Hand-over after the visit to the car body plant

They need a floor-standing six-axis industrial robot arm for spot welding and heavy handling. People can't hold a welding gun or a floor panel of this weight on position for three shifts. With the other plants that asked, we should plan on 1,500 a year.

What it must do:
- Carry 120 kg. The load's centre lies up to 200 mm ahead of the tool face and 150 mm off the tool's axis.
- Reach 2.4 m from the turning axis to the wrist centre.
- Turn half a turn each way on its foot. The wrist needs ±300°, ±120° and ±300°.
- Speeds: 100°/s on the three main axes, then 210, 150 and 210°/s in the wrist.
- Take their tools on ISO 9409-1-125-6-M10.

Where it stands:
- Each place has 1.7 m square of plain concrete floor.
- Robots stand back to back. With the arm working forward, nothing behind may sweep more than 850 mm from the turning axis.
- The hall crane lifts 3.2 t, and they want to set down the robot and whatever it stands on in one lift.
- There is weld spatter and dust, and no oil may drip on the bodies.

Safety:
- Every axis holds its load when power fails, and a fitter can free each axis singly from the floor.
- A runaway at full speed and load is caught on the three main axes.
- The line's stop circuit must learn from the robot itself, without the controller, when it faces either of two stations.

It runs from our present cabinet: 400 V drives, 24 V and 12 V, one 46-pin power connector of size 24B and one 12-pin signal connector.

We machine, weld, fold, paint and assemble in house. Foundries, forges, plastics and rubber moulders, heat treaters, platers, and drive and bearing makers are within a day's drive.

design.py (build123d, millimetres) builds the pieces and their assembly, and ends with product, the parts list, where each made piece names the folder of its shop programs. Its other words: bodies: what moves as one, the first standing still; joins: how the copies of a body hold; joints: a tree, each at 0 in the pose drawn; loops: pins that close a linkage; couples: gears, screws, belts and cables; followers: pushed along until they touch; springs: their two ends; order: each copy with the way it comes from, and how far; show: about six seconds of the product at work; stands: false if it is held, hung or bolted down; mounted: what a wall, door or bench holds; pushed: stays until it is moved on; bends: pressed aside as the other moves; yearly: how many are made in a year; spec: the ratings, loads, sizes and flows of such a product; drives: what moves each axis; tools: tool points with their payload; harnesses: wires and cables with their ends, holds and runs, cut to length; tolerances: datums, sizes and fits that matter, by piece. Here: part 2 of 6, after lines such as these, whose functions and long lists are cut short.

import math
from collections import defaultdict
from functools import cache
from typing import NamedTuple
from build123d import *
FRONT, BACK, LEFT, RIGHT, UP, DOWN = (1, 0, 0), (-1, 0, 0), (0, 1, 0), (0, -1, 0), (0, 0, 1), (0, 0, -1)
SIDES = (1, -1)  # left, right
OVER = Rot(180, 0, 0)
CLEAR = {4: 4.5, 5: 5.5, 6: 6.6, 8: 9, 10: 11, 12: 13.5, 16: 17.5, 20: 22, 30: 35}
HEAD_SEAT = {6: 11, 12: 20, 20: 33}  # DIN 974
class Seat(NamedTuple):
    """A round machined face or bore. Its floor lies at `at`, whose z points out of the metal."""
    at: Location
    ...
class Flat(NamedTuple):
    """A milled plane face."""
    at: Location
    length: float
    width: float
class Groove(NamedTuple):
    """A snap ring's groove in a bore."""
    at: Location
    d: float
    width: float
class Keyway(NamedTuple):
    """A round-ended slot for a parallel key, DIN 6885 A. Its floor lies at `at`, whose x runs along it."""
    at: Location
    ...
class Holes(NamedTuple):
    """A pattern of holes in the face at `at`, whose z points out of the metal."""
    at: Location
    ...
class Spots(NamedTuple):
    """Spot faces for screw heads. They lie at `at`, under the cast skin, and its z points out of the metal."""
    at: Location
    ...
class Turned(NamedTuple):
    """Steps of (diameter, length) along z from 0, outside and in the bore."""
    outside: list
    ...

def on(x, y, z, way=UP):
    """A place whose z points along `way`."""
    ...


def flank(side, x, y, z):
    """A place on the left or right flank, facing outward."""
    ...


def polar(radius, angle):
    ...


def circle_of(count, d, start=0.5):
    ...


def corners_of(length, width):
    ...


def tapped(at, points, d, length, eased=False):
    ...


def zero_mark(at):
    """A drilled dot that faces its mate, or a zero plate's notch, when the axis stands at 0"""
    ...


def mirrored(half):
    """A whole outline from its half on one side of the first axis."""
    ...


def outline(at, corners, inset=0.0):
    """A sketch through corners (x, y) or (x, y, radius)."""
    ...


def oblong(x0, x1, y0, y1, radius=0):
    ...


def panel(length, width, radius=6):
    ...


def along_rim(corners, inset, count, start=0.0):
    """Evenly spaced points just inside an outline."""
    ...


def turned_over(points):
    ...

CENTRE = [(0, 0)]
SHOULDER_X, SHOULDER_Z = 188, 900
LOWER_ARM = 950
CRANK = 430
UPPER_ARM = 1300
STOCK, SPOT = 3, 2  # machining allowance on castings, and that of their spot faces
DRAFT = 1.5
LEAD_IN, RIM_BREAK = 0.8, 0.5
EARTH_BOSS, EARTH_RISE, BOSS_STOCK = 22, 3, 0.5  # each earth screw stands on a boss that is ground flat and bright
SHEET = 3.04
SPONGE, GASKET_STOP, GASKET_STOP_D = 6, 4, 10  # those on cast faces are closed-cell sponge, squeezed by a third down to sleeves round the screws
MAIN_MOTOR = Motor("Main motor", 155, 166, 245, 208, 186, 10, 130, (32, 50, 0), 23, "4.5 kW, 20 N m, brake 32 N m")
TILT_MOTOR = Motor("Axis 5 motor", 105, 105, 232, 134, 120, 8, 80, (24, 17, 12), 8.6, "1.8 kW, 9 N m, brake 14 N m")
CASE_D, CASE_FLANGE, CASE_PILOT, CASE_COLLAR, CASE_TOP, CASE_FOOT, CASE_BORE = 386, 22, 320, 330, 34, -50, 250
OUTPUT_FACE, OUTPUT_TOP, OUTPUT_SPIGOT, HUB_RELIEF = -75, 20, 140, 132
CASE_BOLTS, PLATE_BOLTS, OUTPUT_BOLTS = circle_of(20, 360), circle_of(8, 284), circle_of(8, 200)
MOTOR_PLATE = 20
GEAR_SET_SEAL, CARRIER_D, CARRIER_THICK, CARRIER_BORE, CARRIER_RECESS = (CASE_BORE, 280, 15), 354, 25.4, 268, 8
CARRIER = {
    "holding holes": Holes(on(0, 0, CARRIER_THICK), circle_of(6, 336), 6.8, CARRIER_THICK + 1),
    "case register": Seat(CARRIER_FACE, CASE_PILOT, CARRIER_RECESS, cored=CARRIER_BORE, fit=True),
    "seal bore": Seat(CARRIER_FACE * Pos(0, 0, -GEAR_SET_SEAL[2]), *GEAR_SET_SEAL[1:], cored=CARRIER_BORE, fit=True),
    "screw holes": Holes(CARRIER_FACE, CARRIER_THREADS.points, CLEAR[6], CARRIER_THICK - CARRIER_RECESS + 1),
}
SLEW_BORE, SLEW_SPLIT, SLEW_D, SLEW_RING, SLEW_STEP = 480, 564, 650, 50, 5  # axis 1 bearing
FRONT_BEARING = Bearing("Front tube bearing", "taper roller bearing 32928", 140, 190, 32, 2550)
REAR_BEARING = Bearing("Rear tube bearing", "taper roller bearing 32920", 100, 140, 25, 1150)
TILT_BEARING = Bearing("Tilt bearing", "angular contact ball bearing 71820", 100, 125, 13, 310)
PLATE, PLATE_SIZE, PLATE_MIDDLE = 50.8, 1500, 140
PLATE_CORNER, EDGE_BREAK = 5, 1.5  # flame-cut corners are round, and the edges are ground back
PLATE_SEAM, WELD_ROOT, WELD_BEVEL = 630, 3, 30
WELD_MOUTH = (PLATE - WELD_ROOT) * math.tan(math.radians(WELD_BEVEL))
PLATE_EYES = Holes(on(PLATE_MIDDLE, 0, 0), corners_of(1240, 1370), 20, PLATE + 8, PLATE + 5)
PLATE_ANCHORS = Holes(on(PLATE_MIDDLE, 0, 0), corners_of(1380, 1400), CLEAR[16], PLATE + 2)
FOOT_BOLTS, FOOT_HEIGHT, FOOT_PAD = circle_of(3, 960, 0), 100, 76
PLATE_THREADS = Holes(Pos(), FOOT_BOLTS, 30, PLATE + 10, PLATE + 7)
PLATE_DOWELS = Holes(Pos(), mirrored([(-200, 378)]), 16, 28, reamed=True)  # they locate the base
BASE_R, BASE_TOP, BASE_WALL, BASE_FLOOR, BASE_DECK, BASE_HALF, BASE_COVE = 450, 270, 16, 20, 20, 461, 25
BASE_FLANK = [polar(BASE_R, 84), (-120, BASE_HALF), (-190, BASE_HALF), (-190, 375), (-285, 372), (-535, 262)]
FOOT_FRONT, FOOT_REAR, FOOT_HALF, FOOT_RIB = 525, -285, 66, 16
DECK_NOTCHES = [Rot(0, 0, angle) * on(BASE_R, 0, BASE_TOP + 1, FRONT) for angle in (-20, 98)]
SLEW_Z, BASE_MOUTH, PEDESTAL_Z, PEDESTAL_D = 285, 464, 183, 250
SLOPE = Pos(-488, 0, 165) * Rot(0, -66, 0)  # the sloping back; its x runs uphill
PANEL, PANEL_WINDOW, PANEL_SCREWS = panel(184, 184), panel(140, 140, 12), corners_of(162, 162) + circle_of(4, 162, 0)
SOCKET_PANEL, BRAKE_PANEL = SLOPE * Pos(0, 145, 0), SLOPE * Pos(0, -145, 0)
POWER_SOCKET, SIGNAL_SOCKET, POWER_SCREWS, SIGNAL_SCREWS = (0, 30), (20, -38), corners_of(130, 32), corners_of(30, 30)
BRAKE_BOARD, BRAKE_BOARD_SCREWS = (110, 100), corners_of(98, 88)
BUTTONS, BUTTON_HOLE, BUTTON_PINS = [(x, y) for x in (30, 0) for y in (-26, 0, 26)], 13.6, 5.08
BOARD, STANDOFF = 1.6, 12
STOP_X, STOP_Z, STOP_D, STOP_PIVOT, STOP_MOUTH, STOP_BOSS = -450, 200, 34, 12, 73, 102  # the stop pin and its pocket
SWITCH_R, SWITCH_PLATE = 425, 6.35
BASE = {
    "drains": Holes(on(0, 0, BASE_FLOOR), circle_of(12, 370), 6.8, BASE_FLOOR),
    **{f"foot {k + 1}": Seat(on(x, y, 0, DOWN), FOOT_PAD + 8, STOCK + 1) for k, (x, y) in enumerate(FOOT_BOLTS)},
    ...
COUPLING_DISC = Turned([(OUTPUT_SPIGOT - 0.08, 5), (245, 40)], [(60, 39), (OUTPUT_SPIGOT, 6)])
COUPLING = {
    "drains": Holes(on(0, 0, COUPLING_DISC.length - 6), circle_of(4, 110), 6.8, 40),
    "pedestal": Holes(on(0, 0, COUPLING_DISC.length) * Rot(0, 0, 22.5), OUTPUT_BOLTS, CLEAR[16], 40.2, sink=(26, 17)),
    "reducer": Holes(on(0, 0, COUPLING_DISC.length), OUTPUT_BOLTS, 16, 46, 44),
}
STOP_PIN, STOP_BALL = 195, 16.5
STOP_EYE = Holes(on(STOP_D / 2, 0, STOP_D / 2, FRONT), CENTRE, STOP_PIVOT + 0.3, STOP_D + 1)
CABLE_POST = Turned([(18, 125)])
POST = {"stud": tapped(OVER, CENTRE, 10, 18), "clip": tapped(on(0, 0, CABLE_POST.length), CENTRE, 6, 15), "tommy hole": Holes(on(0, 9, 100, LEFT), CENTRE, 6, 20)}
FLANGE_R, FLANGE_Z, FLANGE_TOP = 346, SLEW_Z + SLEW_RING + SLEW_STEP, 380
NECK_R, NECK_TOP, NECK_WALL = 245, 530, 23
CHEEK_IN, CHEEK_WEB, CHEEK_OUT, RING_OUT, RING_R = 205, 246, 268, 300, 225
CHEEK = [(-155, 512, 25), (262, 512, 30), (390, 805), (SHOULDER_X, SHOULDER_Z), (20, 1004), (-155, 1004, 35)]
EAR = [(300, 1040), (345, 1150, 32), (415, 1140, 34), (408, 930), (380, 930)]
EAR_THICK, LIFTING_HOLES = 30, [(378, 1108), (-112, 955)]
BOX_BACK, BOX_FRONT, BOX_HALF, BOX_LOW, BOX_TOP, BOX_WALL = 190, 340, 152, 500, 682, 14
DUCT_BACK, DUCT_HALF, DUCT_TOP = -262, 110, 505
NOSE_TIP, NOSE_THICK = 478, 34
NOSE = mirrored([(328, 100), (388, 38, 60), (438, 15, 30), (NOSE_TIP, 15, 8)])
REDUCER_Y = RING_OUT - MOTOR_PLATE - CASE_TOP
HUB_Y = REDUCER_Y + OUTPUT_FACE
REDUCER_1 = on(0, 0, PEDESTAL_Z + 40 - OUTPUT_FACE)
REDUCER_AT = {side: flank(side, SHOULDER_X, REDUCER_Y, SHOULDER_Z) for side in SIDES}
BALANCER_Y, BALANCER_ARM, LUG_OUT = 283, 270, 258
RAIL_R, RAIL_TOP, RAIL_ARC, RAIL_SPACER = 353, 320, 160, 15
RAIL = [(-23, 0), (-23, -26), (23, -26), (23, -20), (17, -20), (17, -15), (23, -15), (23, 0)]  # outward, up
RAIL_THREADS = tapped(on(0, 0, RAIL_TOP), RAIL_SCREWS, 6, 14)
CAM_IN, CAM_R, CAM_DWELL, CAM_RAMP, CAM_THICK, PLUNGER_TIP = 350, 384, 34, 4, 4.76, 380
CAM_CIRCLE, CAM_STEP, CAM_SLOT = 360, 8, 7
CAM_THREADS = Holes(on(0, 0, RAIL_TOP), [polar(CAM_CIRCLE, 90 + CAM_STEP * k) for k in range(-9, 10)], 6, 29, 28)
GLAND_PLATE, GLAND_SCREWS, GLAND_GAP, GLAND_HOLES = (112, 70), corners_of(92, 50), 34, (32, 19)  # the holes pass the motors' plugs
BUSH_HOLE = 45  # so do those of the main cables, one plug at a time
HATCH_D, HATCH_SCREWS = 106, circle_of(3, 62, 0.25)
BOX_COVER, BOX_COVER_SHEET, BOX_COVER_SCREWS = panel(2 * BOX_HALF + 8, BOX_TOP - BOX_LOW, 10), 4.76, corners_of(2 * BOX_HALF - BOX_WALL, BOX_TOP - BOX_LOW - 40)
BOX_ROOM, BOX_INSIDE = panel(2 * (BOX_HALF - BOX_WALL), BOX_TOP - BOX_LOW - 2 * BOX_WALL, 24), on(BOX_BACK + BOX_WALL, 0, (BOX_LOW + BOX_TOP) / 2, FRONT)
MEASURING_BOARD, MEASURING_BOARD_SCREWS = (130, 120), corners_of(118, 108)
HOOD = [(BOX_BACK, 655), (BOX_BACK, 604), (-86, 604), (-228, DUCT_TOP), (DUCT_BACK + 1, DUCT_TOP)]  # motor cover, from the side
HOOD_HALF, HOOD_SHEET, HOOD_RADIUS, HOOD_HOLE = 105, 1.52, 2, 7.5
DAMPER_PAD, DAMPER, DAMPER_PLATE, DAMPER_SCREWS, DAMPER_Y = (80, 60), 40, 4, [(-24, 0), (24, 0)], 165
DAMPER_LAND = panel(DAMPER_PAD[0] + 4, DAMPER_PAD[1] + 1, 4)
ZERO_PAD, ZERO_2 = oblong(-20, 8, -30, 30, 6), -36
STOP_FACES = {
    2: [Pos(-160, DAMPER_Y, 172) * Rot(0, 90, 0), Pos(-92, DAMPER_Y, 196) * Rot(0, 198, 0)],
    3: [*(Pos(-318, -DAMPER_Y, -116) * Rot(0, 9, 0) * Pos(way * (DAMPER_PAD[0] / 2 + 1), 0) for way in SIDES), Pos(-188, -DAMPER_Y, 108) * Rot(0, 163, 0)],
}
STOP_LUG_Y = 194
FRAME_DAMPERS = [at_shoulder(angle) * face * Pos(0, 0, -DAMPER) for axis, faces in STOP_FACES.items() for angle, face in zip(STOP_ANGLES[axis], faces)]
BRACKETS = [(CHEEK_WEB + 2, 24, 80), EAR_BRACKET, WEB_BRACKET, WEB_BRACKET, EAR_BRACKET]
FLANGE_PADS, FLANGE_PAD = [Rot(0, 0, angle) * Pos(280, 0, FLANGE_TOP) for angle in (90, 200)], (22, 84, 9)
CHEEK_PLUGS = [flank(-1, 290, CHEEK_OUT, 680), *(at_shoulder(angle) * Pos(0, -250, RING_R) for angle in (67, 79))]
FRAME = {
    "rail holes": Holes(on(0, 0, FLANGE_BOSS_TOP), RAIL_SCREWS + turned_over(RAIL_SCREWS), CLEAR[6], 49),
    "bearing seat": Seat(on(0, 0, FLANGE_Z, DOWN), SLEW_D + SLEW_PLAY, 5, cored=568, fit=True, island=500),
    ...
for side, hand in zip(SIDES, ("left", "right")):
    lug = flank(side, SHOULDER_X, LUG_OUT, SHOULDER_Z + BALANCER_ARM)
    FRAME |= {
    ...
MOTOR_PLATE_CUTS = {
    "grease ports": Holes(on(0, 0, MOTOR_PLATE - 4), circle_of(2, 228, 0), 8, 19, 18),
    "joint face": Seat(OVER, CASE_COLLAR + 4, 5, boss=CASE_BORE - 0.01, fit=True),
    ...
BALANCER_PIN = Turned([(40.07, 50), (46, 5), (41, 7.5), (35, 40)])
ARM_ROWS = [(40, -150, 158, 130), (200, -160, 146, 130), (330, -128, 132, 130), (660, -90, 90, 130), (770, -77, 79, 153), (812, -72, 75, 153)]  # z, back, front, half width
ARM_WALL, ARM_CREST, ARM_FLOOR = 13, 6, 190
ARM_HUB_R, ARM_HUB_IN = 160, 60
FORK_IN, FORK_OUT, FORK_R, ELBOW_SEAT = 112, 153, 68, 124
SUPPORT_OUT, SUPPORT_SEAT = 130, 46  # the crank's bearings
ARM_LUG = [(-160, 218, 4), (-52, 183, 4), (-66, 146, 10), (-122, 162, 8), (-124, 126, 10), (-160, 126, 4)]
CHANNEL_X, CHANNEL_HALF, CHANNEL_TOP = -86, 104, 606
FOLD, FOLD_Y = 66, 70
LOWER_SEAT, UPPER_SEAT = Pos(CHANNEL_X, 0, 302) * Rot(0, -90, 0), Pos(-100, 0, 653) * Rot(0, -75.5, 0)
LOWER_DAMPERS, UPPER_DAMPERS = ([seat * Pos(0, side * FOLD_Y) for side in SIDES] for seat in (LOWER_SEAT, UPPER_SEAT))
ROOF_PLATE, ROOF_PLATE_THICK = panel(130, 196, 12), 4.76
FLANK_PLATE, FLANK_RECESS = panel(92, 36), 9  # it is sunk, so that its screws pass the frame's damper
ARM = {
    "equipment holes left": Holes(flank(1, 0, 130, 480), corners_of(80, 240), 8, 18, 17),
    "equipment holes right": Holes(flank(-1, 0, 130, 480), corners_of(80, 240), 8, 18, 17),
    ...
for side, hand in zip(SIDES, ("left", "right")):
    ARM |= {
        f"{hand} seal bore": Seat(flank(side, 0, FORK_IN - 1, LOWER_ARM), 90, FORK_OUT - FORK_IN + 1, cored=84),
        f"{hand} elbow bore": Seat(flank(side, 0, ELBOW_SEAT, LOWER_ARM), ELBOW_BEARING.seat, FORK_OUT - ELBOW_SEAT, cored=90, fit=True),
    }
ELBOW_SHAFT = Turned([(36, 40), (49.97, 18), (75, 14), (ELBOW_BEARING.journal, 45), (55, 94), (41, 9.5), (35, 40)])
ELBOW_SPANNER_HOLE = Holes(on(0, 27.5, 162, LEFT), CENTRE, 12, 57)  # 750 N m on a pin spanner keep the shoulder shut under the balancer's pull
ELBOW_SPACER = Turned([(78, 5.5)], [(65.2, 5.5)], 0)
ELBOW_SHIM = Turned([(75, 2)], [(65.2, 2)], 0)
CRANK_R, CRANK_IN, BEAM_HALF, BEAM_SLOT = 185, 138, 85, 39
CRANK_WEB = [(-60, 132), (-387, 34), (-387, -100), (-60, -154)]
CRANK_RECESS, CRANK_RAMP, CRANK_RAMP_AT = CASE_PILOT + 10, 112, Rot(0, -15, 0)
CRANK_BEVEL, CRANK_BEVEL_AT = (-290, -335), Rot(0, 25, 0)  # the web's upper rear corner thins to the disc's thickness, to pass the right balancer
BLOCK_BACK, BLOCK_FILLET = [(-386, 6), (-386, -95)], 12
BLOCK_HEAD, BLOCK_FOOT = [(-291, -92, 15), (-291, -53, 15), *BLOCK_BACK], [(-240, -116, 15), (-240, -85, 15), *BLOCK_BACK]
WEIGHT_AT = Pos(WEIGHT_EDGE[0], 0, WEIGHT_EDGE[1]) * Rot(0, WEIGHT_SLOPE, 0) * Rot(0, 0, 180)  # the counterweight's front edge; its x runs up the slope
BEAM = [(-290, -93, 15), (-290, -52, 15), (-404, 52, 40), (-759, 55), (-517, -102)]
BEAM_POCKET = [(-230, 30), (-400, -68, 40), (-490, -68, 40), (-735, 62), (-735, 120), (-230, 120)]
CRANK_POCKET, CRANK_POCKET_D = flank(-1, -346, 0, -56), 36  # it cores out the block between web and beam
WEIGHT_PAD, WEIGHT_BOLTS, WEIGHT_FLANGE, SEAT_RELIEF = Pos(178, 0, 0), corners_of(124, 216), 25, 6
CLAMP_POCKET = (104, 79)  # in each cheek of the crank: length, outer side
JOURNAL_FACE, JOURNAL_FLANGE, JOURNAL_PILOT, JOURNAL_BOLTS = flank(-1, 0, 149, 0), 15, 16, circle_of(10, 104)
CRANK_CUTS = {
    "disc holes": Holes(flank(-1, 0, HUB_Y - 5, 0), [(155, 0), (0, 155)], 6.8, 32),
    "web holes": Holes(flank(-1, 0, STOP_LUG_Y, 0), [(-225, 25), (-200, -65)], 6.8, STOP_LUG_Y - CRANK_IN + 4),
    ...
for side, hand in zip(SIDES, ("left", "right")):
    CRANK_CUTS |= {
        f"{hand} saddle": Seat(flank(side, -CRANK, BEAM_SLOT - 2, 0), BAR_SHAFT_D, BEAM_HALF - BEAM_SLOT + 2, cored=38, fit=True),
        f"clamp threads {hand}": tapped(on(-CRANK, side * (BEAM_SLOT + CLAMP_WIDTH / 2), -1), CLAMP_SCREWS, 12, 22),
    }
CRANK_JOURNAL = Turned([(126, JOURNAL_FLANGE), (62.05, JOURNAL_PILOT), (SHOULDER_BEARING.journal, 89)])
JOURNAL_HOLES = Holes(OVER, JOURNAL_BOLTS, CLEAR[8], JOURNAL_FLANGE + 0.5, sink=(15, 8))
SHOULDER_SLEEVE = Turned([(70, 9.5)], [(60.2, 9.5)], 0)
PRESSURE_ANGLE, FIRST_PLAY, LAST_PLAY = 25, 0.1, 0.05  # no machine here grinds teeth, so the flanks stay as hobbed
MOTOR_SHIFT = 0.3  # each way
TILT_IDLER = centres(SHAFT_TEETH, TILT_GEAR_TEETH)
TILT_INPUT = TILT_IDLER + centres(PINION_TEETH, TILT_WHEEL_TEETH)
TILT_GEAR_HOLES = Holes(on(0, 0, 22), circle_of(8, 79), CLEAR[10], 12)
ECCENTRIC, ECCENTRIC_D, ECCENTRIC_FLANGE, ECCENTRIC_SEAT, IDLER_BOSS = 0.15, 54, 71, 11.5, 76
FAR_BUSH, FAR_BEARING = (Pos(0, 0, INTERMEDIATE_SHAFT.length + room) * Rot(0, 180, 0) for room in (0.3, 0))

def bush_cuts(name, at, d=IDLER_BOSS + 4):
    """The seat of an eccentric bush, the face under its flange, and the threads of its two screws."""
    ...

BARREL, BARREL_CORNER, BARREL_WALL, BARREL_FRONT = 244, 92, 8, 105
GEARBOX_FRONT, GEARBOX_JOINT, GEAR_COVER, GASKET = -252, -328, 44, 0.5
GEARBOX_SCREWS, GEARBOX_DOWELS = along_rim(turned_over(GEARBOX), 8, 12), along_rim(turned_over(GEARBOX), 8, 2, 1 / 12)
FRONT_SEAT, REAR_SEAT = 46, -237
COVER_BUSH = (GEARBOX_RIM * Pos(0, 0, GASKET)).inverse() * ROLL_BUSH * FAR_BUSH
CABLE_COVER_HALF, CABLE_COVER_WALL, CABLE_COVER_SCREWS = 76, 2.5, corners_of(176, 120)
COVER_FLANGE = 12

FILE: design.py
GEAR_COVER_CUTS = {
    "joint face": Flat(Pos(-76, 0, 0) * OVER, 480, 340),
    "seal bore": Seat(on(0, 0, 14, DOWN), 110, 12, cored=84, fit=True),
    **bush_cuts("idler", COVER_BUSH),
    "screw holes": Holes(OVER, turned_over(GEARBOX_SCREWS), CLEAR[6], COVER_FLANGE + 1),
    "head seats": Spots(on(0, 0, COVER_FLANGE), GEARBOX_SCREWS, HEAD_SEAT[6]),
    "dowels": Holes(OVER, turned_over(GEARBOX_DOWELS), 6.03, 11, reamed=True),
    "cable cover": tapped(on(0, 0, GEAR_COVER), CABLE_COVER_SCREWS, 6, 15),
    "clip": tapped(on(18, 105, GEAR_COVER), CENTRE, 6, 15),
}
# The shaft is a piece of its own, bolted to the arm tube, to fit the lathe
TUBE_SHAFT = Turned([(85, 17), (90, 24), (92.1, 37), (REAR_BEARING.journal, 196), (138, 16), (94.9, 5)], [(73.025, 295)])
GEAR_KEY = Keyway(Pos(41, 0, 59) * Rot(0, 90, 0), 32, 12, 5, 8)
# The gear stops on the shaft's shoulder; the shim between it and the rear cone is ground to measure, and sets the bearings' preload
TUBE_SHIM = Turned([(114, 2)], [(100.2, 2)], 0)
SEAL_RING = Turned([(160, 28)], [(150, 28)], 2)  # the front seal's hardened track
TUBE_NOSE, TUBE_END, TUBE_D, TUBE_FLATS, TUBE_WALL = -52, 860, 205, 186, 7
TUBE_FLARE = (110, 170)  # the nose's bore widens to the tube's over this stretch, so the wall is full behind the collar
TUBE_SHAFT_HOLES = Holes(on(0, 0, 290), circle_of(10, 119), CLEAR[10], 17)
WRIST_FLANGE, WRIST_FLANGE_THICK = 220, 18
WRIST_BOLTS, WRIST_DOWEL = corners_of(192, 128) + corners_of(128, 192), [(98, 0)]
TUBE = {
    "zero plate": tapped(on(BARREL_FRONT + 25, 0, BARREL / 2 + 4) * Rot(0, 0, 180), BASE["zero plate"].points, 6, 12),
    "rear face": Seat(on(TUBE_NOSE, 0, 0, BACK), 150, STOCK + 1, cored=88),
    "rear register": Seat(on(TUBE_NOSE + 6, 0, 0, BACK), 95, 6, cored=88, fit=True),
    "rear journal": Seat(on(FRONT_SEAT + FRONT_BEARING.width, 0, 0, BACK), 172, 46, boss=FRONT_BEARING.journal),
    "rear ring seat": Seat(on(BARREL_FRONT + 3, 0, 0, BACK), 226, 30, boss=SEAL_RING.bore[0][0] + 0.08),
    "rear threads": tapped(on(TUBE_NOSE, 0, 0, BACK), TUBE_SHAFT_HOLES.points, 10, 18),
    "front face": Seat(on(TUBE_END, 0, 0, FRONT), 290, 5, boss=169.88, fit=True),
    "front holes": Holes(on(TUBE_END, 0, 0, FRONT), WRIST_BOLTS, CLEAR[12], WRIST_FLANGE_THICK + 1),
    "head seats": Spots(on(TUBE_END - WRIST_FLANGE_THICK + SPOT, 0, 0, BACK), WRIST_BOLTS, HEAD_SEAT[12], CLEAR[12]),
    "front dowel": Holes(on(TUBE_END, 0, 0, FRONT), WRIST_DOWEL, 6.1, 11, reamed=True),
}

# ---------------------------------------------------------------- wrist: from the wrist centre, gears on the right

WRIST_BACK, WRIST_GAP, WRIST_JOINT, WRIST_SIDE, WRIST_WALL, WRIST_COVER = TUBE_END - UPPER_ARM, 76, 140, 150, 7, 45
WRIST_ROWS = [(WRIST_BACK + 16, -110, 110, 110, 48), (-370, -136, 146, 108, 42), (-162, -136, 146, 108, 42), (-120, -136, 146, 50, 42)]  # x, right, left, half height, corner
GEAR_CASE = mirrored([(118, 118, 104), (-290, 118, 90), (-378, 58, 40)])
CABLE_CASE = mirrored([(82, 78, 78), (-190, 94, 200), (-335, 84, 35)])
CASE_RIM, SIDE_RIM = flank(-1, 0, WRIST_JOINT, 0), flank(1, 0, WRIST_SIDE, 0)
CASE_SCREWS = mirrored([(103, 50), (50, 103), (-60, 110), (-160, 110), (-260, 110), (-358, 61)])
CASE_DOWELS = [(-10, 110), (-210, -110)]
WRIST_COVER_KNEE, WRIST_HOLDING = -228, corners_of(100, 60)
SIDE_SCREWS = along_rim(CABLE_CASE, 7, 12)
TILT_MOTOR_AT = on(-TILT_INPUT, -122, 0, LEFT)
TILT_SEAT, TILT_HALF, TILT_D, TILT_BACK, TILT_FRONT = 92, 74, 146, -62, 112
TILT_TRAIN = flank(-1, 0, 0, 0) * Rot(0, 0, 180)  # x toward the motor, z toward the gear cover
TILT_BUSH, IDLER_WAY = TILT_TRAIN * Pos(TILT_IDLER, ECCENTRIC, 79), ECCENTRIC_FLANGE + 1
WRIST = {
    # Studs through both walls hold it on the mill; sealing screws then close the holes
    "holding holes rear": Holes(on(WRIST_BACK + 7, 0, 0, BACK), WRIST_HOLDING, 8, 13, 12),
    "holding holes front": Holes(on(WRIST_ROWS[-1][0], 0, 0, FRONT), WRIST_HOLDING, 8, 13, 12),
    "zero mark": zero_mark(on(CABLE_CASE[0][0], WRIST_GAP + 12, 0, FRONT)),
    "plugged holes": Holes(flank(-1, -306, 132, 0), [(0, -45), (0, 45)], 8, 12, 11),
    "oil filler": Holes(on(-110, -108, 118), CENTRE, 8, 19, 18),
    "oil drain": Holes(on(-110, -108, -118, DOWN), CENTRE, 8, 19, 18),
    "back face": Seat(on(WRIST_BACK, 0, 0, BACK), 290, STOCK + 1, cored=162),
    "back register": Seat(on(WRIST_BACK + 6, 0, 0, BACK), 170, 6, cored=162, fit=True),
    "back threads": tapped(on(WRIST_BACK, 0, 0, BACK), WRIST_BOLTS, 12, 27),
    "back dowel": Holes(on(WRIST_BACK, 0, 0, BACK), WRIST_DOWEL, 6, 11, reamed=True),
    "right face": Flat(CASE_RIM * Pos(-130, 0, 0), 505, 245),
    "right idler way": Seat(TILT_BUSH * Pos(0, 0, ECCENTRIC_SEAT + STOCK), IDLER_WAY, 46, cored=IDLER_WAY - 2 * STOCK),
    **bush_cuts("right idler", TILT_BUSH, IDLER_WAY),
    "right motor bore": Seat(flank(-1, -TILT_INPUT, 118, 0), TILT_MOTOR.pilot + 2 * MOTOR_SHIFT, 20, cored=72, fit=True),
    "right cover threads": tapped(CASE_RIM, CASE_SCREWS, 6, 15),
    "right dowels": Holes(CASE_RIM, CASE_DOWELS, 6, 12, reamed=True),
    "right motor threads": Holes(flank(-1, -TILT_INPUT, 138, 0), circle_of(4, TILT_MOTOR.circle), 8, 23, 22),
    "left face": Flat(SIDE_RIM * Pos(-128, 0, 0), 425, 200),
    **{f"left motor face {k}": Seat(TILT_MOTOR_AT * Pos(0, 9 * side), 126, STOCK + 1, cored=72) for k, side in enumerate(SIDES, 1)},
    "left cover threads": tapped(SIDE_RIM, SIDE_SCREWS, 6, 13),
    "clips": tapped(flank(1, -112, 110, 0), [(0, -46), (0, 46)], 6, 15),
}
for side, hand in zip(SIDES, ("left", "right")):
    WRIST |= {
        f"{hand} seal bore": Seat(flank(side, 0, WRIST_GAP - 1, 0), 120, 30, cored=112),
        f"{hand} bearing bore": Seat(flank(side, 0, TILT_SEAT, 0), TILT_BEARING.seat, TILT_BEARING.width, cored=120, fit=True),
    }
WRIST_COVER_CUTS = {
    "joint face": Flat(Pos(-130, 0, 0) * OVER, 505, 245),
    **bush_cuts("idler", (CASE_RIM * Pos(0, 0, GASKET)).inverse() * TILT_BUSH * FAR_BUSH),
    "screw holes": Holes(OVER, CASE_SCREWS, CLEAR[6], COVER_FLANGE + 1),
    "head seats": Spots(on(0, 0, COVER_FLANGE), CASE_SCREWS, HEAD_SEAT[6]),
    "dowels": Holes(OVER, turned_over(CASE_DOWELS), 6.03, 11, reamed=True),
}
TILT_SHIM = 0.46  # picked to preload the tilt bearings
TRUNNION = Turned([(59.97, 4 + TILT_SHIM), (TILT_BEARING.journal, 31 - TILT_SHIM), (106, 5)], [(50, 40)])
TRUNNION_HOLES = Holes(on(0, 0, TRUNNION.length), circle_of(4, 79, 0), CLEAR[8], 38, sink=(15, 9))
# The lead of motor 6 is clipped to the trunnion's face and to the housing, and rolls between them in a loop round axis 5, on a tray
TRUNNION_CLIP, LOOP_SPACER = tapped(Rot(0, 0, 225) * Pos(-40, 0, TRUNNION.length), CENTRE, 6, 15), 20
TRAY, TRAY_SHEET = [(10, -72, 4), (10, 72, 4), (-200, 66, 25), (-200, -66, 25)], 1.52
GEAR_TRUNNION = Turned([(59.97, 4), (TILT_BEARING.journal, 31), (106, 5), (59.99, 8)], [(50, 48)])
GEAR_TRUNNION_HOLES = Holes(on(0, 0, 40), TILT_GEAR_HOLES.points, CLEAR[10], 38)
DISC_CASE_BOLTS, DISC_OUTPUT_BOLTS, DISC_OUTPUT = circle_of(12, 133), circle_of(8, 58), 60  # the axis 6 reducer, from the tilt housing's face
DISC_DOWEL, TILT_POCKET = [(41, 0)], panel(96, 96, 20)
TILT = {
    "front face": Seat(on(TILT_FRONT, 0, 0, FRONT), 152, STOCK + 1, cored=90),
    "front register": Seat(on(TILT_FRONT - 7, 0, 0, FRONT), 120, 7, cored=90, fit=True),
    "front threads": tapped(on(TILT_FRONT, 0, 0, FRONT), DISC_CASE_BOLTS, 6, 14),
    "rear face": Seat(on(TILT_BACK, 0, 0, BACK), 152, STOCK + 1, cored=90),
    "rear threads": tapped(on(TILT_BACK, 0, 0, BACK), circle_of(4, 124, 0), 6, 14),
    "zero mark 5": zero_mark(flank(1, CABLE_CASE[0][0] + 5, TILT_D / 2, 0)),
    "zero mark 6": zero_mark(on(TILT_FRONT - 5, 0, TILT_D / 2)),
    "right threads": tapped(flank(-1, 0, TILT_HALF, 0), TILT_GEAR_HOLES.points, 10, 18),
    "left threads": tapped(flank(1, 0, TILT_HALF, 0), TRUNNION_HOLES.points, 8, 16),
}
for side, hand in zip(SIDES, ("left", "right")):
    TILT |= {f"{hand} face": Seat(flank(side, 0, TILT_HALF, 0), 116, STOCK + 1), f"{hand} register": Seat(flank(side, 0, TILT_HALF - 5, 0), 60, 5, fit=True)}
TOOL_DISC = Turned([(98, 10), (160, 18)], [(32, 20), (80, 8)])  # ISO 9409-1-125-6-M10
DISC = {
    "tool threads": Holes(on(0, 0, TOOL_DISC.length), circle_of(6, 125), 10, 22, 21),
    "pin hole": Holes(on(0, 0, TOOL_DISC.length), [(62.5, 0)], 10, 12, reamed=True),
    "screw holes": Holes(on(0, 0, 20), DISC_OUTPUT_BOLTS, CLEAR[8], 22, sink=(14, 9)),
    "dowel": Holes(OVER, DISC_DOWEL, 6, 11, reamed=True),
    "zero mark": zero_mark(on(0, 80, 15, LEFT)),
}

# ---------------------------------------------------------------- features

CUT = Mode.SUBTRACT


def side_view(y):
    """The place of an outline given as (x, z); its z points to the right."""
    return on(0, y, 0, RIGHT)


def block(sketch, amount, edge=0.0, taper=0.0):
    """An extrusion whose far edges are rounded."""
    with BuildPart() as part:
        extrude(sketch, amount, taper=taper)
        if edge:
            way = sketch.faces()[0].normal_at() * amount
            fillet(part.faces().sort_by(Axis((0, 0, 0), way))[-1].edges(), edge)
    return part.part


def web(corners, y0, y1, edge=0.0, taper=0.0, inset=0.0):
    """An outline (x, z) drawn across from y0 to y1."""
    return block(outline(side_view(y0), corners, inset), y0 - y1, edge, taper)


def spun(points):
    """A solid of revolution about z through corners (r, z) or (r, z, radius)."""
    with BuildPart() as part:
        revolve(outline(side_view(0), points), Axis.Z)
    return part.part


def drum(at, d, z0, z1, bore=0.0, edge=0.0, taper=0.0):
    """A cylinder or ring from z0 to z1, which narrows and is rounded toward z1."""
    lean = abs(z1 - z0) * math.tan(math.radians(taper))
    tip = (d / 2 - lean, z1, edge) if edge else (d / 2 - lean, z1)
    return spun([(bore / 2, z0), (d / 2, z0), tip, (bore / 2 + lean if bore else 0, z1)]).moved(at)


def cutter(cut):
    """The room that one machined feature takes away."""
    if isinstance(cut, Flat):
        return block(outline(Pos(), corners_of(cut.length, cut.width)), STOCK + 1)
    if isinstance(cut, Groove):
        return drum(Pos(), cut.d, 0, cut.width)
    if isinstance(cut, Keyway):
        return make_key(cut)
    if isinstance(cut, Spots):
        return drum(Pos(), cut.d, 0, 2 * SPOT)
    r = cut.d / 2
    if isinstance(cut, Seat):
        inner, top = (cut.boss or cut.island) / 2, cut.height
        if cut.fit and cut.boss:
            return spun([(inner, 0), (r, 0), (r, top + 0.2), (inner - LEAD_IN - 0.2, top + 0.2), (inner, top - LEAD_IN)])
        mouth = [(r, top - LEAD_IN), (r + LEAD_IN + 0.2, top + 0.2)] if cut.fit else [(r, top + 0.2)]
        return spun([(inner, 0), (r, 0), *mouth, (inner, top + 0.2)])
    mouth = [(cut.sink[0] / 2, 1), (cut.sink[0] / 2, -cut.sink[1]), (r, -cut.sink[1])] if cut.sink else [(r, 1)]
    if cut.eased:
        mouth = [(r + RIM_BREAK + 1, 1), (r, -RIM_BREAK)]
    thread = [(r, -cut.thread), (cut.drill / 2, -cut.thread)] if cut.thread else []
    return spun([(0, 1), *mouth, *thread, (cut.drill / 2, -cut.depth), (0, -cut.depth - cut.point)])


def machine(*cuts):
    """Takes seats, faces, grooves and holes out of the part that is being built."""
    for cut in cuts:
        tool = cutter(cut)
        with Locations(*(cut.places() if isinstance(cut, (Holes, Spots)) else [cut.at])):
            add(tool, mode=CUT)


def machined(blank, cuts):
    with BuildPart() as part:
        add(blank)
        machine(*cuts.values())
    return part.part


def contour(steps, chamfer, way=1, sharp=0):
    """The (r, z) line of turned steps with every outer corner broken; way is -1 in a bore."""
    points, z = [], 0
    for k, (d, length) in enumerate(steps):
        r, rises = d / 2, [way * (d - steps[j][0]) / 2 if 0 <= j < len(steps) else math.inf for j in (k - 1, k + 1)]
        first, second = (min(chamfer, rise / 2) if d not in (0, sharp) and rise > 0 else 0 for rise in rises)
        points += [(r - way * first, z), (r, z + first)] if first else [(r, z)]
        z += length
        points += [(r, z - second), (r - way * second, z)] if second else [(r, z)]
    return points


def toothed_rim(teeth):
    """A sketch of involute teeth on a narrow rim; one tooth stands on x."""
    m, count, angle = teeth.module, teeth.count, math.radians(PRESSURE_ANGLE)
    base, tip = m * count / 2 * math.cos(angle), teeth.tip / 2
    root = tip - 2.25 * m

    def half_tooth(r):
        roll = math.acos(min(1, base / r))
        return math.degrees((math.pi / 2 + 2 * teeth.shift * math.tan(angle) - teeth.backlash / m) / count + math.tan(angle) - angle - math.tan(roll) + roll)

    start, pitch = max(base, root + 0.3 * m), 360 / count
    radii = [start + (tip - start) * k / 4 for k in range(5)]
    rising, falling = [polar(r, -half_tooth(r)) for r in radii], [polar(r, half_tooth(r)) for r in radii[::-1]]
    foot = half_tooth(root)
    gap = [falling[-1], polar(root, foot), polar(root, pitch - foot), polar(start, pitch - half_tooth(start))]
    curve = Edge.make_spline if count < 30 else lambda points: Edge.make_three_point_arc(*points[::2])
    tooth = [curve(rising), Edge.make_three_point_arc(rising[-1], (tip, 0), falling[0]), curve(falling), *map(Edge.make_line, gap, gap[1:])]
    rim = Wire([edge.rotate(Axis.Z, k * pitch) for k in range(count) for edge in tooth])
    return Face(rim, [Wire.make_circle(root - 1)]).moved(Pos(0, 0, teeth.start))


def hub_keyway(key):
    """Its width, and its floor's distance from the axis."""
    return key.width, key.at.position.X + key.height + 0.3


def turned(shape, *cuts, teeth=None, key=None):
    steps = [(d - 4.5 * teeth.module - 0.5 if teeth and d == teeth.tip else d, length) for d, length in shape.outside]
    with BuildPart() as part:
        inside = contour(shape.bore or [(0, shape.length)], shape.chamfer, -1)
        revolve(outline(side_view(0), contour(steps, shape.chamfer) + inside[::-1]), Axis.Z)
        machine(*cuts)
        if teeth:
            extrude(toothed_rim(teeth), teeth.width, dir=UP)
        if key:
            width, floor = hub_keyway(key)
            extrude(outline(Pos(), oblong(0, floor, -width / 2, width / 2)), shape.length, mode=CUT)
    return part.part


def flat_piece(shape, thickness, *holes, windows=()):
    """A piece cut from sheet: a diameter or an outline, holes as (diameter, points), and windows as sketches."""
    with BuildPart() as part:
        with BuildSketch():
            if isinstance(shape, list):
                add(outline(Pos(), shape))
            else:
                Circle(shape / 2)
            for d, points in holes:
                with Locations(*points):
                    Circle(d / 2, mode=CUT)
            for window in windows:
                add(window, mode=CUT)
        extrude(amount=thickness)
    return part.part


def rim_broken(blank):
    with BuildPart() as part:
        add(blank)
        chamfer([edge for face in part.faces().filter_by(Plane.XY) for edge in face.outer_wire().edges()], RIM_BREAK)
    return part.part


def earth_boss(holes):
    return drum(holes.at, EARTH_BOSS, -12, BOSS_STOCK, taper=5)


def earth_faces(cuts):
    """What the wheel takes off the earth bosses."""
    return {f"{name} face": Spots(holes.at, CENTRE, EARTH_BOSS) for name, holes in cuts.items() if name.endswith("earth")}


# ---------------------------------------------------------------- floor plate and base


def plate_holes(way):
    """The holes of the front (1) or rear (-1) part."""
    return [h._replace(points=[p for p in h.points if way * (p[0] + h.at.position.X - PLATE_SEAM) > 0]) for h in (PLATE_EYES, PLATE_ANCHORS, PLATE_THREADS, PLATE_DOWELS)]


def plate_outline(way):
    return mirrored([(PLATE_SEAM, PLATE_SIZE / 2), (PLATE_MIDDLE + way * PLATE_SIZE / 2, PLATE_SIZE / 2, PLATE_CORNER)])


def plate_part(way):
    with BuildPart() as part:
        extrude(outline(Pos(), plate_outline(way)), -PLATE)
        chamfer([e for e in part.edges().filter_by(Plane.XY) if way * (e.center().X - PLATE_SEAM) > 1], EDGE_BREAK)
        add(web([(PLATE_SEAM, -WELD_ROOT), (PLATE_SEAM, -PLATE), (PLATE_SEAM + way * WELD_MOUTH, -PLATE)], -PLATE_SIZE, PLATE_SIZE), mode=CUT)
        bevel = part.faces().sort_by_distance((PLATE_SEAM, 0, -PLATE))[0]
        chamfer(bevel.edges().filter_by(Plane.XZ), RIM_BREAK)
        machine(*(holes for holes in plate_holes(way) if holes.points))
    return part.part


def make_floor_plate_front():
    return plate_part(1)


def make_floor_plate_rear():
    return plate_part(-1)


def hub_relief(cuts):
    return drum(cuts["hub face"].at, HUB_RELIEF, STOCK + 1, -9, edge=2)


def base_tub(inset, z0, z1, edge):
    """The base's drum with its tail and sloping back."""
    with BuildPart() as part:
        with BuildSketch(Plane.XY.offset(z0)):
            with BuildLine():
                Polyline(*mirrored(BASE_FLANK))
                ThreePointArc(BASE_FLANK[0], (BASE_R, 0), turned_over(BASE_FLANK)[0])
            make_face()
            if inset:
                offset(amount=-inset, kind=Kind.INTERSECTION)
            fillet(vertices().filter_by(lambda v: v.X < -150), 12)
        extrude(amount=z1 - z0, dir=UP, taper=DRAFT)
        if edge:
            fillet(part.faces().sort_by(Axis.Z)[-1].edges(), edge)
        split(bisect_by=Plane(SLOPE).offset(-inset), keep=Keep.BOTTOM)
    return part.part


@cache
def base_casting():
    wall = BASE_R - BASE_WALL - 2
    with BuildPart() as cove:  # the floor sweeps up into the wall, as a trough for the cable loop
        add(spun([(wall - 30, BASE_FLOOR - 5), (wall + 8, BASE_FLOOR - 5), (wall + 8, BASE_FLOOR + 50), (wall - 3, BASE_FLOOR, BASE_COVE), (wall - 30, BASE_FLOOR)]))
        split(bisect_by=Plane.YZ.offset(-20))
    with BuildPart() as part:
        add(base_tub(0, 5, BASE_TOP, 4))
        add(base_tub(BASE_WALL, BASE_FLOOR, BASE_TOP - BASE_DECK, 4), mode=CUT)
        add(cove.part)
        # Three feet; the front one lies in a pocket between two ribs
        add(block(outline(on(0, 0, 5), oblong(405, 440, -FOOT_HALF, FOOT_HALF, 8)), BASE_TOP - 15))
        add(block(outline(on(0, 0, 5), oblong(430, FOOT_FRONT, -FOOT_HALF, FOOT_HALF, 10)), FOOT_HEIGHT - 5, 4, DRAFT))
        for side in SIDES:
            add(web([(430, 90), (FOOT_FRONT - 14, 90), (FOOT_FRONT - 14, 120, 20), (452, BASE_TOP - 2, 6), (430, BASE_TOP - 2)], side * (FOOT_HALF - FOOT_RIB - 3), side * (FOOT_HALF - 3), 3))
            add(block(outline(on(0, 0, 5), oblong(FOOT_REAR, -176, side * 360, side * (BASE_HALF - 1), 12)), FOOT_HEIGHT - 5, 4, DRAFT))
        extrude(outline(on(0, 0, FOOT_HEIGHT), oblong(436, 540, -46, 46, 8)), BASE_TOP, mode=CUT)
        for x, y in FOOT_BOLTS:
            add(drum(on(x, y, 0), FOOT_PAD, 6, -STOCK, taper=5))
            add(drum(on(x, y, 0), 28, -STOCK, FOOT_HEIGHT), mode=CUT)
        # Bearing ring and the pedestal that holds the reducer's output
        add(drum(Pos(), 580, BASE_TOP - 30, SLEW_Z + STOCK, taper=DRAFT))
        add(drum(Pos(), SLEW_BORE + 2 * STOCK, SLEW_Z, SLEW_Z + 5))
        add(drum(Pos(), BASE_MOUTH, 200, 300), mode=CUT)
        add(spun([(0, 10), (150, 10), (150, BASE_FLOOR), (130, BASE_FLOOR, 12), (PEDESTAL_D / 2, PEDESTAL_Z + STOCK), (0, PEDESTAL_Z + STOCK)]))
        add(spun([(0, 0), (110, 0), (106, 115, 15), (76, 135, 10), (74, 160, 10), (0, 160)]), mode=CUT)
        add(hub_relief(BASE), mode=CUT)
        add(drum(on(STOP_X, 0, 0), STOP_BOSS, STOP_Z - 40, BASE_TOP, edge=4, taper=1))
        add(drum(BASE["stop keeper"].at, 44, -10, 0, edge=2))
        add(spun([(0, STOP_Z - 1), (STOP_D / 2 + 3, STOP_Z - 1), (STOP_MOUTH / 2, BASE_TOP - 2), (STOP_MOUTH / 2, BASE_TOP + 1), (0, BASE_TOP + 1)]).moved(Pos(STOP_X, 0, 0)), mode=CUT)
        for name in ("clip", "clip at the entry"):
            add(drum(BASE[name].at, 26, -12, 0, taper=5))
        add(earth_boss(BASE["earth"]))
        for at in (SOCKET_PANEL, BRAKE_PANEL):
            extrude(outline(at, PANEL_WINDOW), BASE_WALL + 4, both=True, mode=CUT)
        for side in SIDES:  # notches for a crowbar
            add(drum(Rot(0, 0, side * 74) * on(BASE_R, 0, 5, FRONT), 36, -9, 5), mode=CUT)
        for at in DECK_NOTCHES:
            add(drum(at, 14, -30, 10), mode=CUT)
    return part.part


def make_base():
    return machined(base_casting(), BASE | earth_faces(BASE))


def make_coupling_disc():
    return turned(COUPLING_DISC, *COUPLING.values())


def make_stop_pin():
    """It tilts in its pocket, so that axis 1 reaches half a turn each way."""
    return machined(spun([(0, 0), (STOP_D / 2, 0, STOP_BALL), (STOP_D / 2, STOP_PIN - 1), (STOP_D / 2 - 1, STOP_PIN), (0, STOP_PIN)]), {"eye": STOP_EYE})

def make_cable_post():
    return turned(CABLE_POST, *POST.values())


def shifted(points, by):
    return [(x + by[0], y + by[1]) for x, y in points]


def make_socket_panel():
    screws = shifted(POWER_SCREWS, POWER_SOCKET) + shifted(SIGNAL_SCREWS, SIGNAL_SOCKET)
    return flat_piece(PANEL, SHEET, (7, PANEL_SCREWS), (CLEAR[4], screws), (27, [SIGNAL_SOCKET]), windows=[outline(Pos(*POWER_SOCKET), panel(113, 36, 3))])


def make_brake_panel():
    return flat_piece(PANEL, SHEET, (7, PANEL_SCREWS), (CLEAR[4], BRAKE_BOARD_SCREWS), (BUTTON_HOLE + 0.2, BUTTONS))


def make_panel_gasket():
    return flat_piece(PANEL, SPONGE, (GASKET_STOP_D, PANEL_SCREWS), windows=[outline(Pos(), PANEL_WINDOW)])


def make_brake_release_board():
    return flat_piece(panel(*BRAKE_BOARD, 0), BOARD, (4.3, BRAKE_BOARD_SCREWS))


def make_switch_plate():
    return flat_piece(oblong(-42, 62, -74, 74, 8), SWITCH_PLATE, (7, BASE["switch"].points + [(45, -25), (45, 25)]))


def make_zero_plate():
    """Its notch marks the axis's zero."""
    return flat_piece(mirrored([(-18, 28, 3), (22, 28, 3), (22, 3), (16, 0)]), SHEET, (7, BASE["zero plate"].points))


# ---------------------------------------------------------------- frame


def cheek(side):
    hub = flank(side, SHOULDER_X, 0, SHOULDER_Z)
    top = SHOULDER_Z + BALANCER_ARM
    with BuildPart() as part:
        add(web(CHEEK, side * CHEEK_IN, side * CHEEK_OUT, 14))
        add(web([(-128, 545, 15), (245, 545, 15), (330, 740), (SHOULDER_X, SHOULDER_Z), (-128, 918, 15)], side * (CHEEK_IN - 1), side * CHEEK_WEB, 8), mode=CUT)
        add(drum(hub, 2 * RING_R, CHEEK_IN, RING_OUT, edge=10))
        add(web(EAR, side * CHEEK_IN, side * (CHEEK_IN + EAR_THICK), 5))
        add(web([(SHOULDER_X - 62, top - 70), (SHOULDER_X + 62, top - 70), (SHOULDER_X + 36, top + 40, 14), (SHOULDER_X - 36, top + 40, 14)], side * CHEEK_IN, side * (LUG_OUT - 2), 6))
        add(drum(flank(side, SHOULDER_X, LUG_OUT, top), 60, -5, STOCK))
        glands = flank(side, SHOULDER_X, CHEEK_OUT, 618)
        extrude(outline(glands, panel(GLAND_PLATE[0] + 4, GLAND_PLATE[1] + 4, 10)), 5)
        extrude(outline(glands, panel(68, 36, 12)), 30, both=True, mode=CUT)
        add(drum(hub, CASE_PILOT - 2 * STOCK, CHEEK_IN - 1, RING_OUT), mode=CUT)
        add(drum(hub, CASE_D, REDUCER_Y + STOCK, RING_OUT + 1), mode=CUT)
        for x, z in LIFTING_HOLES:
            add(drum(flank(side, x, 0, z), 34, CHEEK_IN - 1, RING_OUT), mode=CUT)
    return part.part


@cache
def frame_casting():
    rim = FLANGE_Z - 5
    seat = REDUCER_1.position.Z + CASE_FLANGE
    with BuildPart() as part:
        # Flange and neck
        add(spun([(CASE_COLLAR / 2 - STOCK, seat - STOCK), (195, seat - STOCK), (195, FLANGE_Z + 3), (284, FLANGE_Z + 3), (284, FLANGE_Z - STOCK), (SLEW_D / 2 - STOCK, FLANGE_Z - STOCK),
                  (SLEW_D / 2 - STOCK, rim), (FLANGE_R, rim), (FLANGE_R, FLANGE_TOP, 3), (NECK_R, FLANGE_TOP, 16), (NECK_R, NECK_TOP, 8), (198, NECK_TOP, 5), (198, NECK_TOP - 25, 5),
                  (NECK_R - NECK_WALL, NECK_TOP - 50, 15), (NECK_R - NECK_WALL, FLANGE_TOP, 8), (169, FLANGE_TOP), (169, seat + 13), (CASE_COLLAR / 2 - STOCK, seat + 13)]))
        # Stop nose with its rib
        extrude(outline(on(0, 0, rim), NOSE), NOSE_THICK)
        add(web([(235, 360), (440, 360), (440, 368), (335, 402, 40), (275, 410, 25), (250, 470), (235, 470)], -9, 9))
        # Cable duct behind, and the box for the measurement board in front
        extrude(outline(on(0, 0, FLANGE_TOP - 5), oblong(DUCT_BACK, -195, -DUCT_HALF, DUCT_HALF, 25)), DUCT_TOP - FLANGE_TOP + 5)
        extrude(outline(on(0, 0, FLANGE_TOP), oblong(DUCT_BACK + 20, -150, -DUCT_HALF + 18, DUCT_HALF - 18, 15)), 200, mode=CUT)
        extrude(outline(on(0, 0, DUCT_TOP), oblong(DUCT_BACK, -150, -HOOD_HALF - 3, HOOD_HALF + 3)), 40, mode=CUT)
        for side in SIDES:
            add(cheek(side))
            add(web([(215, 514), (258, 514), (335, 680), (310, 680)], side * (BOX_HALF - 5), side * (CHEEK_IN + 5)))
        box = oblong(-BOX_HALF, BOX_HALF, BOX_LOW, BOX_TOP, 10)
        extrude(outline(on(BOX_BACK, 0, 0, FRONT), box), BOX_FRONT - BOX_BACK)
        extrude(outline(BOX_INSIDE, BOX_ROOM), 200, mode=CUT)
        add([earth_boss(FRAME[name]) for name in ("floor earth", "box earth")])
        for seats in (FRAME["head seats of the bearing"], FRAME["head seats of the rails"]):
            add([drum(at, seats.d, -4, BOSS_STOCK, taper=5) for at in seats.places()])
        extrude(outline(FRAME["zero plate"].at, ZERO_PAD), -14)
        add(drum(FRAME["hatch"].at, HATCH_D + 4, -8, 0))
        add(block(outline(flank(-1, -45, CHEEK_OUT - 1, 675), panel(80, 130)), 3))  # pad for the rating plate
        for at in FLANGE_PADS:
            add(block(outline(at, panel(*FLANGE_PAD[:2], 5)), FLANGE_PAD[2], 2))
        for at in CHEEK_PLUGS:
            add(drum(at, 22, -6, 6, edge=3))
        # Brackets for the dampers
        for at, (root, tip_depth, root_depth) in zip(FRAME_DAMPERS, BRACKETS):
            side = math.copysign(1, at.position.Y)
            tip, reach = -side * (DAMPER_PAD[1] / 2 + 1), side * (root - DAMPER_Y)
            extrude(outline(at * on(0, 0, 0, FRONT), [(tip, 0), (tip, -tip_depth, 8), (reach - side * 20, -root_depth, 8), (reach, -root_depth), (reach, 0)]), DAMPER_PAD[0] / 2 + 1, both=True)
        for x, y in (PLATE_BOLTS[k] for k in (2, 5, 6)):  # a driver's ways past them to the motor plate of axis 1
            add(drum(on(x, y, NECK_TOP), 20, 0, 300), mode=CUT)
        add(drum(FRAME["hatch"].at, 40, -150, 1), mode=CUT)
        for side in SIDES:
            add(drum(REDUCER_AT[side], CASE_D, STOCK, 60), mode=CUT)
    return part.part


def make_frame():
    return machined(frame_casting(), FRAME | earth_faces(FRAME))


def seal_carrier_blank():
    return flat_piece(CARRIER_D, CARRIER_THICK, (CARRIER_BORE, CENTRE))


def make_seal_carrier():
    return machined(seal_carrier_blank(), CARRIER)


def make_cam_rail():
    with BuildPart() as part:
        start = Rot(0, 0, 90 - RAIL_ARC / 2) * on(RAIL_R, 0, RAIL_TOP, RIGHT)
        revolve(outline(start, RAIL), Axis.Z, RAIL_ARC)
        machine(RAIL_THREADS, CAM_THREADS)
    return part.part


def make_switch_cam():
    top, foot = CAM_DWELL / 2, CAM_DWELL / 2 + CAM_RAMP
    with BuildPart() as part:
        with BuildSketch():
            with BuildLine():
                CenterArc((0, 0), CAM_R, -top, 2 * top)
                CenterArc((0, 0), CAM_IN, -foot, 2 * foot)
                for way in SIDES:
                    Polyline(polar(CAM_R, way * top), polar(CAM_R - 12, way * foot), polar(CAM_IN, way * foot))
            make_face()
            fillet(vertices(), 3)
            for way in SIDES:
                SlotArc(Edge.make_circle(CAM_CIRCLE, start_angle=(way - 0.5) * CAM_STEP, end_angle=(way + 0.5) * CAM_STEP), CAM_SLOT, mode=CUT)
        extrude(amount=CAM_THICK, dir=UP)
    return part.part


@cache
def motor_plate_casting():
    bore, top = MAIN_MOTOR.pilot / 2 - STOCK, MOTOR_PLATE - 4
    return spun([(bore - 1, 1), (119, 1), (120, -5), (128, -5), (128.5, -STOCK), (163.5, -STOCK), (164, 1), (163, top, 3), (106, top), (105, MOTOR_PLATE + STOCK), (bore, MOTOR_PLATE + STOCK)])


def make_motor_plate():
    return machined(motor_plate_casting(), MOTOR_PLATE_CUTS)


def hood_line():
    """The middle of the motor cover's sheet, from the side."""
    return [(x - HOOD_SHEET / 2, z + HOOD_SHEET / 2) for x, z in HOOD]


def make_motor_cover():
    with BuildPart() as part:
        with BuildSketch(Plane.XZ):
            with BuildLine():
                FilletPolyline(*hood_line(), radius=HOOD_RADIUS + HOOD_SHEET / 2)
            trace(line_width=HOOD_SHEET)
        extrude(amount=HOOD_HALF, both=True)
        machine(*(Holes(FRAME[name].at * Pos(0, 0, HOOD_SHEET), FRAME[name].points, HOOD_HOLE, 3) for name in ("hood front", "hood rear")))
    return part.part


def box_cover_blank():
    return flat_piece(BOX_COVER, BOX_COVER_SHEET, (7, BOX_COVER_SCREWS))


def make_box_cover():
    return rim_broken(box_cover_blank())


def make_box_gasket():
    return flat_piece(BOX_COVER, SPONGE, (GASKET_STOP_D, BOX_COVER_SCREWS), windows=[outline(Pos(), BOX_ROOM)])


def make_gland_plate():
    return flat_piece(panel(*GLAND_PLATE, 8), SHEET, (CLEAR[8], GLAND_SCREWS), (GLAND_HOLES[0], [(-GLAND_GAP / 2, 0)]), (GLAND_HOLES[1], [(GLAND_GAP / 2, 0)]))


def make_hatch():
    return flat_piece(HATCH_D, SHEET, (7, HATCH_SCREWS))


def make_measurement_board():
    return flat_piece(panel(*MEASURING_BOARD, 0), BOARD, (4.3, MEASURING_BOARD_SCREWS))


def make_balancer_pin():
    return turned(BALANCER_PIN)


# ---------------------------------------------------------------- lower arm


def arm_trunk(rows, inset=0.0):
    """The lower arm's box section, with a crest along the parting on its front and back."""
    with BuildPart() as part:
        sections = []
        for z, back, front, half in rows:
            back, front, half, radius = back + inset, front - inset, half - inset, max(18 - inset, 8)
            sections.append(outline(on(0, 0, z), mirrored([(front, 0), (front - ARM_CREST, half, radius), (back + ARM_CREST, half, radius), (back, 0)])))
        loft(sections, ruled=True)
    return part.part


@cache
def lower_arm_casting():
    roof = ARM_ROWS[-1][0]
    with BuildPart() as part:
        add(arm_trunk(ARM_ROWS))
        add(web([(front + 3, z) for z, _, front, _ in ARM_ROWS] + [(front - 5, z) for z, _, front, _ in ARM_ROWS[::-1]], -5, 5))
        add(arm_trunk([(ARM_FLOOR, *ARM_ROWS[1][1:]), *ARM_ROWS[2:-1], (roof - ARM_WALL, *ARM_ROWS[-1][1:])], ARM_WALL), mode=CUT)
        # Channel for the parallel bar
        lining = web(oblong(-200, CHANNEL_X + ARM_WALL, ARM_FLOOR - 1, CHANNEL_TOP + ARM_WALL), -CHANNEL_HALF - 20, CHANNEL_HALF + 20)
        add(lining & arm_trunk(ARM_ROWS, 2))
        # Cross ribs behind the dampers lead the blow into the flanks
        for seat, near, far in ((LOWER_SEAT, 5, 30), (UPPER_SEAT, 22, 44)):
            extrude(outline(seat * Pos(0, 0, -far), panel(DAMPER_PAD[0], 2 * (CHANNEL_HALF + 16), 0)), far - near)
        for at in UPPER_DAMPERS:
            extrude(outline(at, DAMPER_LAND), -30)
        add(web(oblong(-200, CHANNEL_X, ARM_FLOOR - ARM_WALL - 10, CHANNEL_TOP), -CHANNEL_HALF, CHANNEL_HALF), mode=CUT)
        # Open below, for the cable and the crank's bearings
        extrude(outline(Pos(), oblong(-200, 132, -112, 88, 12)), ARM_FLOOR - ARM_WALL, mode=CUT)
        # Windows for the core's prints
        extrude(outline(on(0, 0, ARM_FLOOR), oblong(-70, -15, -80, 70, 20)), ARM_WALL + 1, both=True, mode=CUT)
        extrude(outline(on(0, 0, roof), oblong(-48, -14, -72, 72, 14)), -ARM_WALL - 1, mode=CUT)
        extrude(outline(ARM["flank plate"].at, FLANK_PLATE, -10), -ARM_WALL)
        extrude(outline(ARM["flank plate"].at, FLANK_PLATE, -2), FLANK_RECESS + 1, mode=CUT)
        extrude(outline(ARM["flank plate"].at, panel(44, 22, 10)), -ARM_WALL - 1, mode=CUT)
        hub = on(0, 0, 0, LEFT)
        add(drum(hub, 2 * ARM_HUB_R, ARM_HUB_IN, 150, edge=10))
        add(drum(hub, 254, 140, HUB_Y + STOCK))
        add(web(ARM_LUG, 104, STOP_LUG_Y, 3))
        add(drum(hub, 2 * ARM_HUB_R - 36, ARM_HUB_IN - 1, 128, edge=15), mode=CUT)
        add(hub_relief(ARM), mode=CUT)
        support = on(0, 0, 0, RIGHT)
        add(web([(-140, 60), (-62, -82, 70), (62, -82, 70), (140, 60)], -108, -SUPPORT_OUT + 1))
        add(drum(support, 156, SUPPORT_OUT, SUPPORT_SEAT - 10, edge=6))
        add(web(oblong(-10, 10, 60, ARM_FLOOR - 5), -56, -115))
        add(drum(support, 98, 30, SUPPORT_OUT + 1), mode=CUT)
        for side in SIDES:
            add(web([(-FORK_R + 4, roof - 30), (FORK_R - 1, roof - 30), (FORK_R, LOWER_ARM + FORK_R, FORK_R - 2), (-FORK_R, LOWER_ARM + FORK_R, FORK_R - 2)], side * FORK_IN, side * (FORK_OUT - 1), 10))
            add(drum(flank(side, 0, 0, LOWER_ARM), 114, FORK_IN + 5, FORK_OUT))
            add(drum(flank(side, 0, 0, LOWER_ARM), 84, FORK_IN - 1, FORK_OUT + 1), mode=CUT)
            root = [(FORK_IN + 2, roof - 2), (FORK_IN + 2, roof + 13), (FORK_IN, roof + 13), (FORK_IN, roof, 12), (FORK_IN - 13, roof), (FORK_IN - 13, roof - 2)]
            extrude(outline(on(0, 0, 0, FRONT), [(side * y, *rest) for y, *rest in root]), FORK_R - 6, both=True)
        add(earth_boss(ARM["earth"]))
    return part.part


def make_lower_arm():
    return machined(lower_arm_casting(), ARM | earth_faces(ARM))


def make_roof_plate():
    """It closes the core's window, and lies round the cable's grommet and the earth boss."""
    grommet, boss = ([tuple(ARM[name].at.position)[:2]] for name in ("roof bush", "earth"))
    return flat_piece(ROOF_PLATE, ROOF_PLATE_THICK, (7, ARM["roof plate"].points), (BUSH_HOLE + 8, grommet), (EARTH_BOSS + 4, boss))


def make_flank_plate():
    return flat_piece(FLANK_PLATE, SHEET, (7, ARM["flank plate"].points))


def make_elbow_shaft():
    return turned(ELBOW_SHAFT, ELBOW_SPANNER_HOLE)


def make_elbow_spacer():
    return turned(ELBOW_SPACER)


def make_elbow_shim():
    return turned(ELBOW_SHIM)


# ---------------------------------------------------------------- crank, counterweight and parallel bar


def crank_block():
    """It joins the beam to the web, on which its foot is filleted."""
    with BuildPart(mode=Mode.PRIVATE) as part:
        loft([outline(side_view(-y), corners) for y, corners in ((0, BLOCK_HEAD), (BEAM_HALF, BLOCK_HEAD), (CRANK_IN, BLOCK_FOOT))], ruled=True)
        add(web(BLOCK_FOOT, -CRANK_IN, -CRANK_IN - 5, inset=-2 * BLOCK_FILLET))
        fillet(part.faces().filter_by(Plane.XZ).sort_by(Axis.Y)[1].inner_wires()[0].edges(), BLOCK_FILLET)
        add(web(CRANK_WEB, 0, -STOP_LUG_Y), mode=Mode.INTERSECT)
    return part.part


@cache
def crank_casting():
    hub, pad = on(0, 0, 0, RIGHT), WEIGHT_AT * WEIGHT_PAD
    with BuildPart() as part:
        for side in SIDES:
            add(web(BEAM, 0, side * BEAM_HALF, 5))
        add(crank_block())
        add(web(CRANK_WEB, -CRANK_IN, -STOP_LUG_Y, 5))
        add(drum(hub, 2 * CRANK_R - 14, CRANK_IN, STOP_LUG_Y, edge=5))
        add(drum(hub, CRANK_RECESS, STOP_LUG_Y, HUB_Y - 2, edge=20, taper=45), mode=CUT)
        extrude(outline(CRANK_RAMP_AT, [(-CRANK_RAMP, -STOP_LUG_Y), (0, 5 - HUB_Y), (CRANK_R, 5 - HUB_Y), (CRANK_R, -STOP_LUG_Y)]), CRANK_R, both=True, mode=CUT)
        extrude(outline(CRANK_BEVEL_AT, [(CRANK_BEVEL[0], -STOP_LUG_Y), (CRANK_BEVEL[1], 5 - HUB_Y), (-CRANK, 5 - HUB_Y), (-CRANK, -STOP_LUG_Y)]), CRANK, both=True, mode=CUT)
        add(drum(hub, 2 * CRANK_R, CRANK_IN, HUB_Y - 5, edge=5))
        add(drum(hub, 254, CRANK_IN - 5, HUB_Y + STOCK))
        # The counterweight's flange: two seats with a relief between them
        extrude(outline(pad, oblong(-172, 90, -130, 130, 15)), WEIGHT_FLANGE)
        extrude(outline(pad * Pos(0, 0, 6), panel(500, 300, 0)), -40, mode=CUT)
        for way in SIDES:
            extrude(outline(pad * Pos(0, 0, -STOCK), oblong(way * 22, way * 88, -128, 128, 14)), 12)
            rib = [(way * (BEAM_HALF - 5), 20), (way * 126, 20), (way * (BEAM_HALF - 5), 105)]
            extrude(outline(pad * on(-135, 0, 0, FRONT), rib), 7, both=True)
        for at in LOWER_DAMPERS:
            extrude(outline(Rot(0, -FOLD, 0) * at * Pos(0, 0, DAMPER), DAMPER_LAND), 42)
        add(web(BEAM_POCKET, -BEAM_SLOT, BEAM_SLOT), mode=CUT)
        add(web(oblong(-CRANK - CLAMP_POCKET[0] / 2, -CRANK + CLAMP_POCKET[0] / 2, -1, 80), -CLAMP_POCKET[1], CLAMP_POCKET[1]), mode=CUT)
        for face in STOP_FACES[3]:
            extrude(outline(face, oblong(-DAMPER_PAD[0] / 2 - 2, DAMPER_PAD[0] / 2 + 2, DAMPER_Y - STOP_LUG_Y, DAMPER_Y - CRANK_IN + 2, 4)), 30)
        add(drum(hub, 54, 100, 200), mode=CUT)
        add(hub_relief(CRANK_CUTS), mode=CUT)
        add(drum(JOURNAL_FACE, HUB_RELIEF, STOCK, JOURNAL_FLANGE + 5), mode=CUT)
        add(drum(CRANK_POCKET, CRANK_POCKET_D, STOP_LUG_Y, BEAM_SLOT + 22, edge=12), mode=CUT)
        add(drum(on(-CRANK, 0, 0, LEFT), 38, -100, 100), mode=CUT)
    return part.part


def make_crank():
    return machined(crank_casting(), CRANK_CUTS)


def make_crank_journal():
    return turned(CRANK_JOURNAL, JOURNAL_HOLES)


def make_shoulder_sleeve():
    return turned(SHOULDER_SLEEVE)
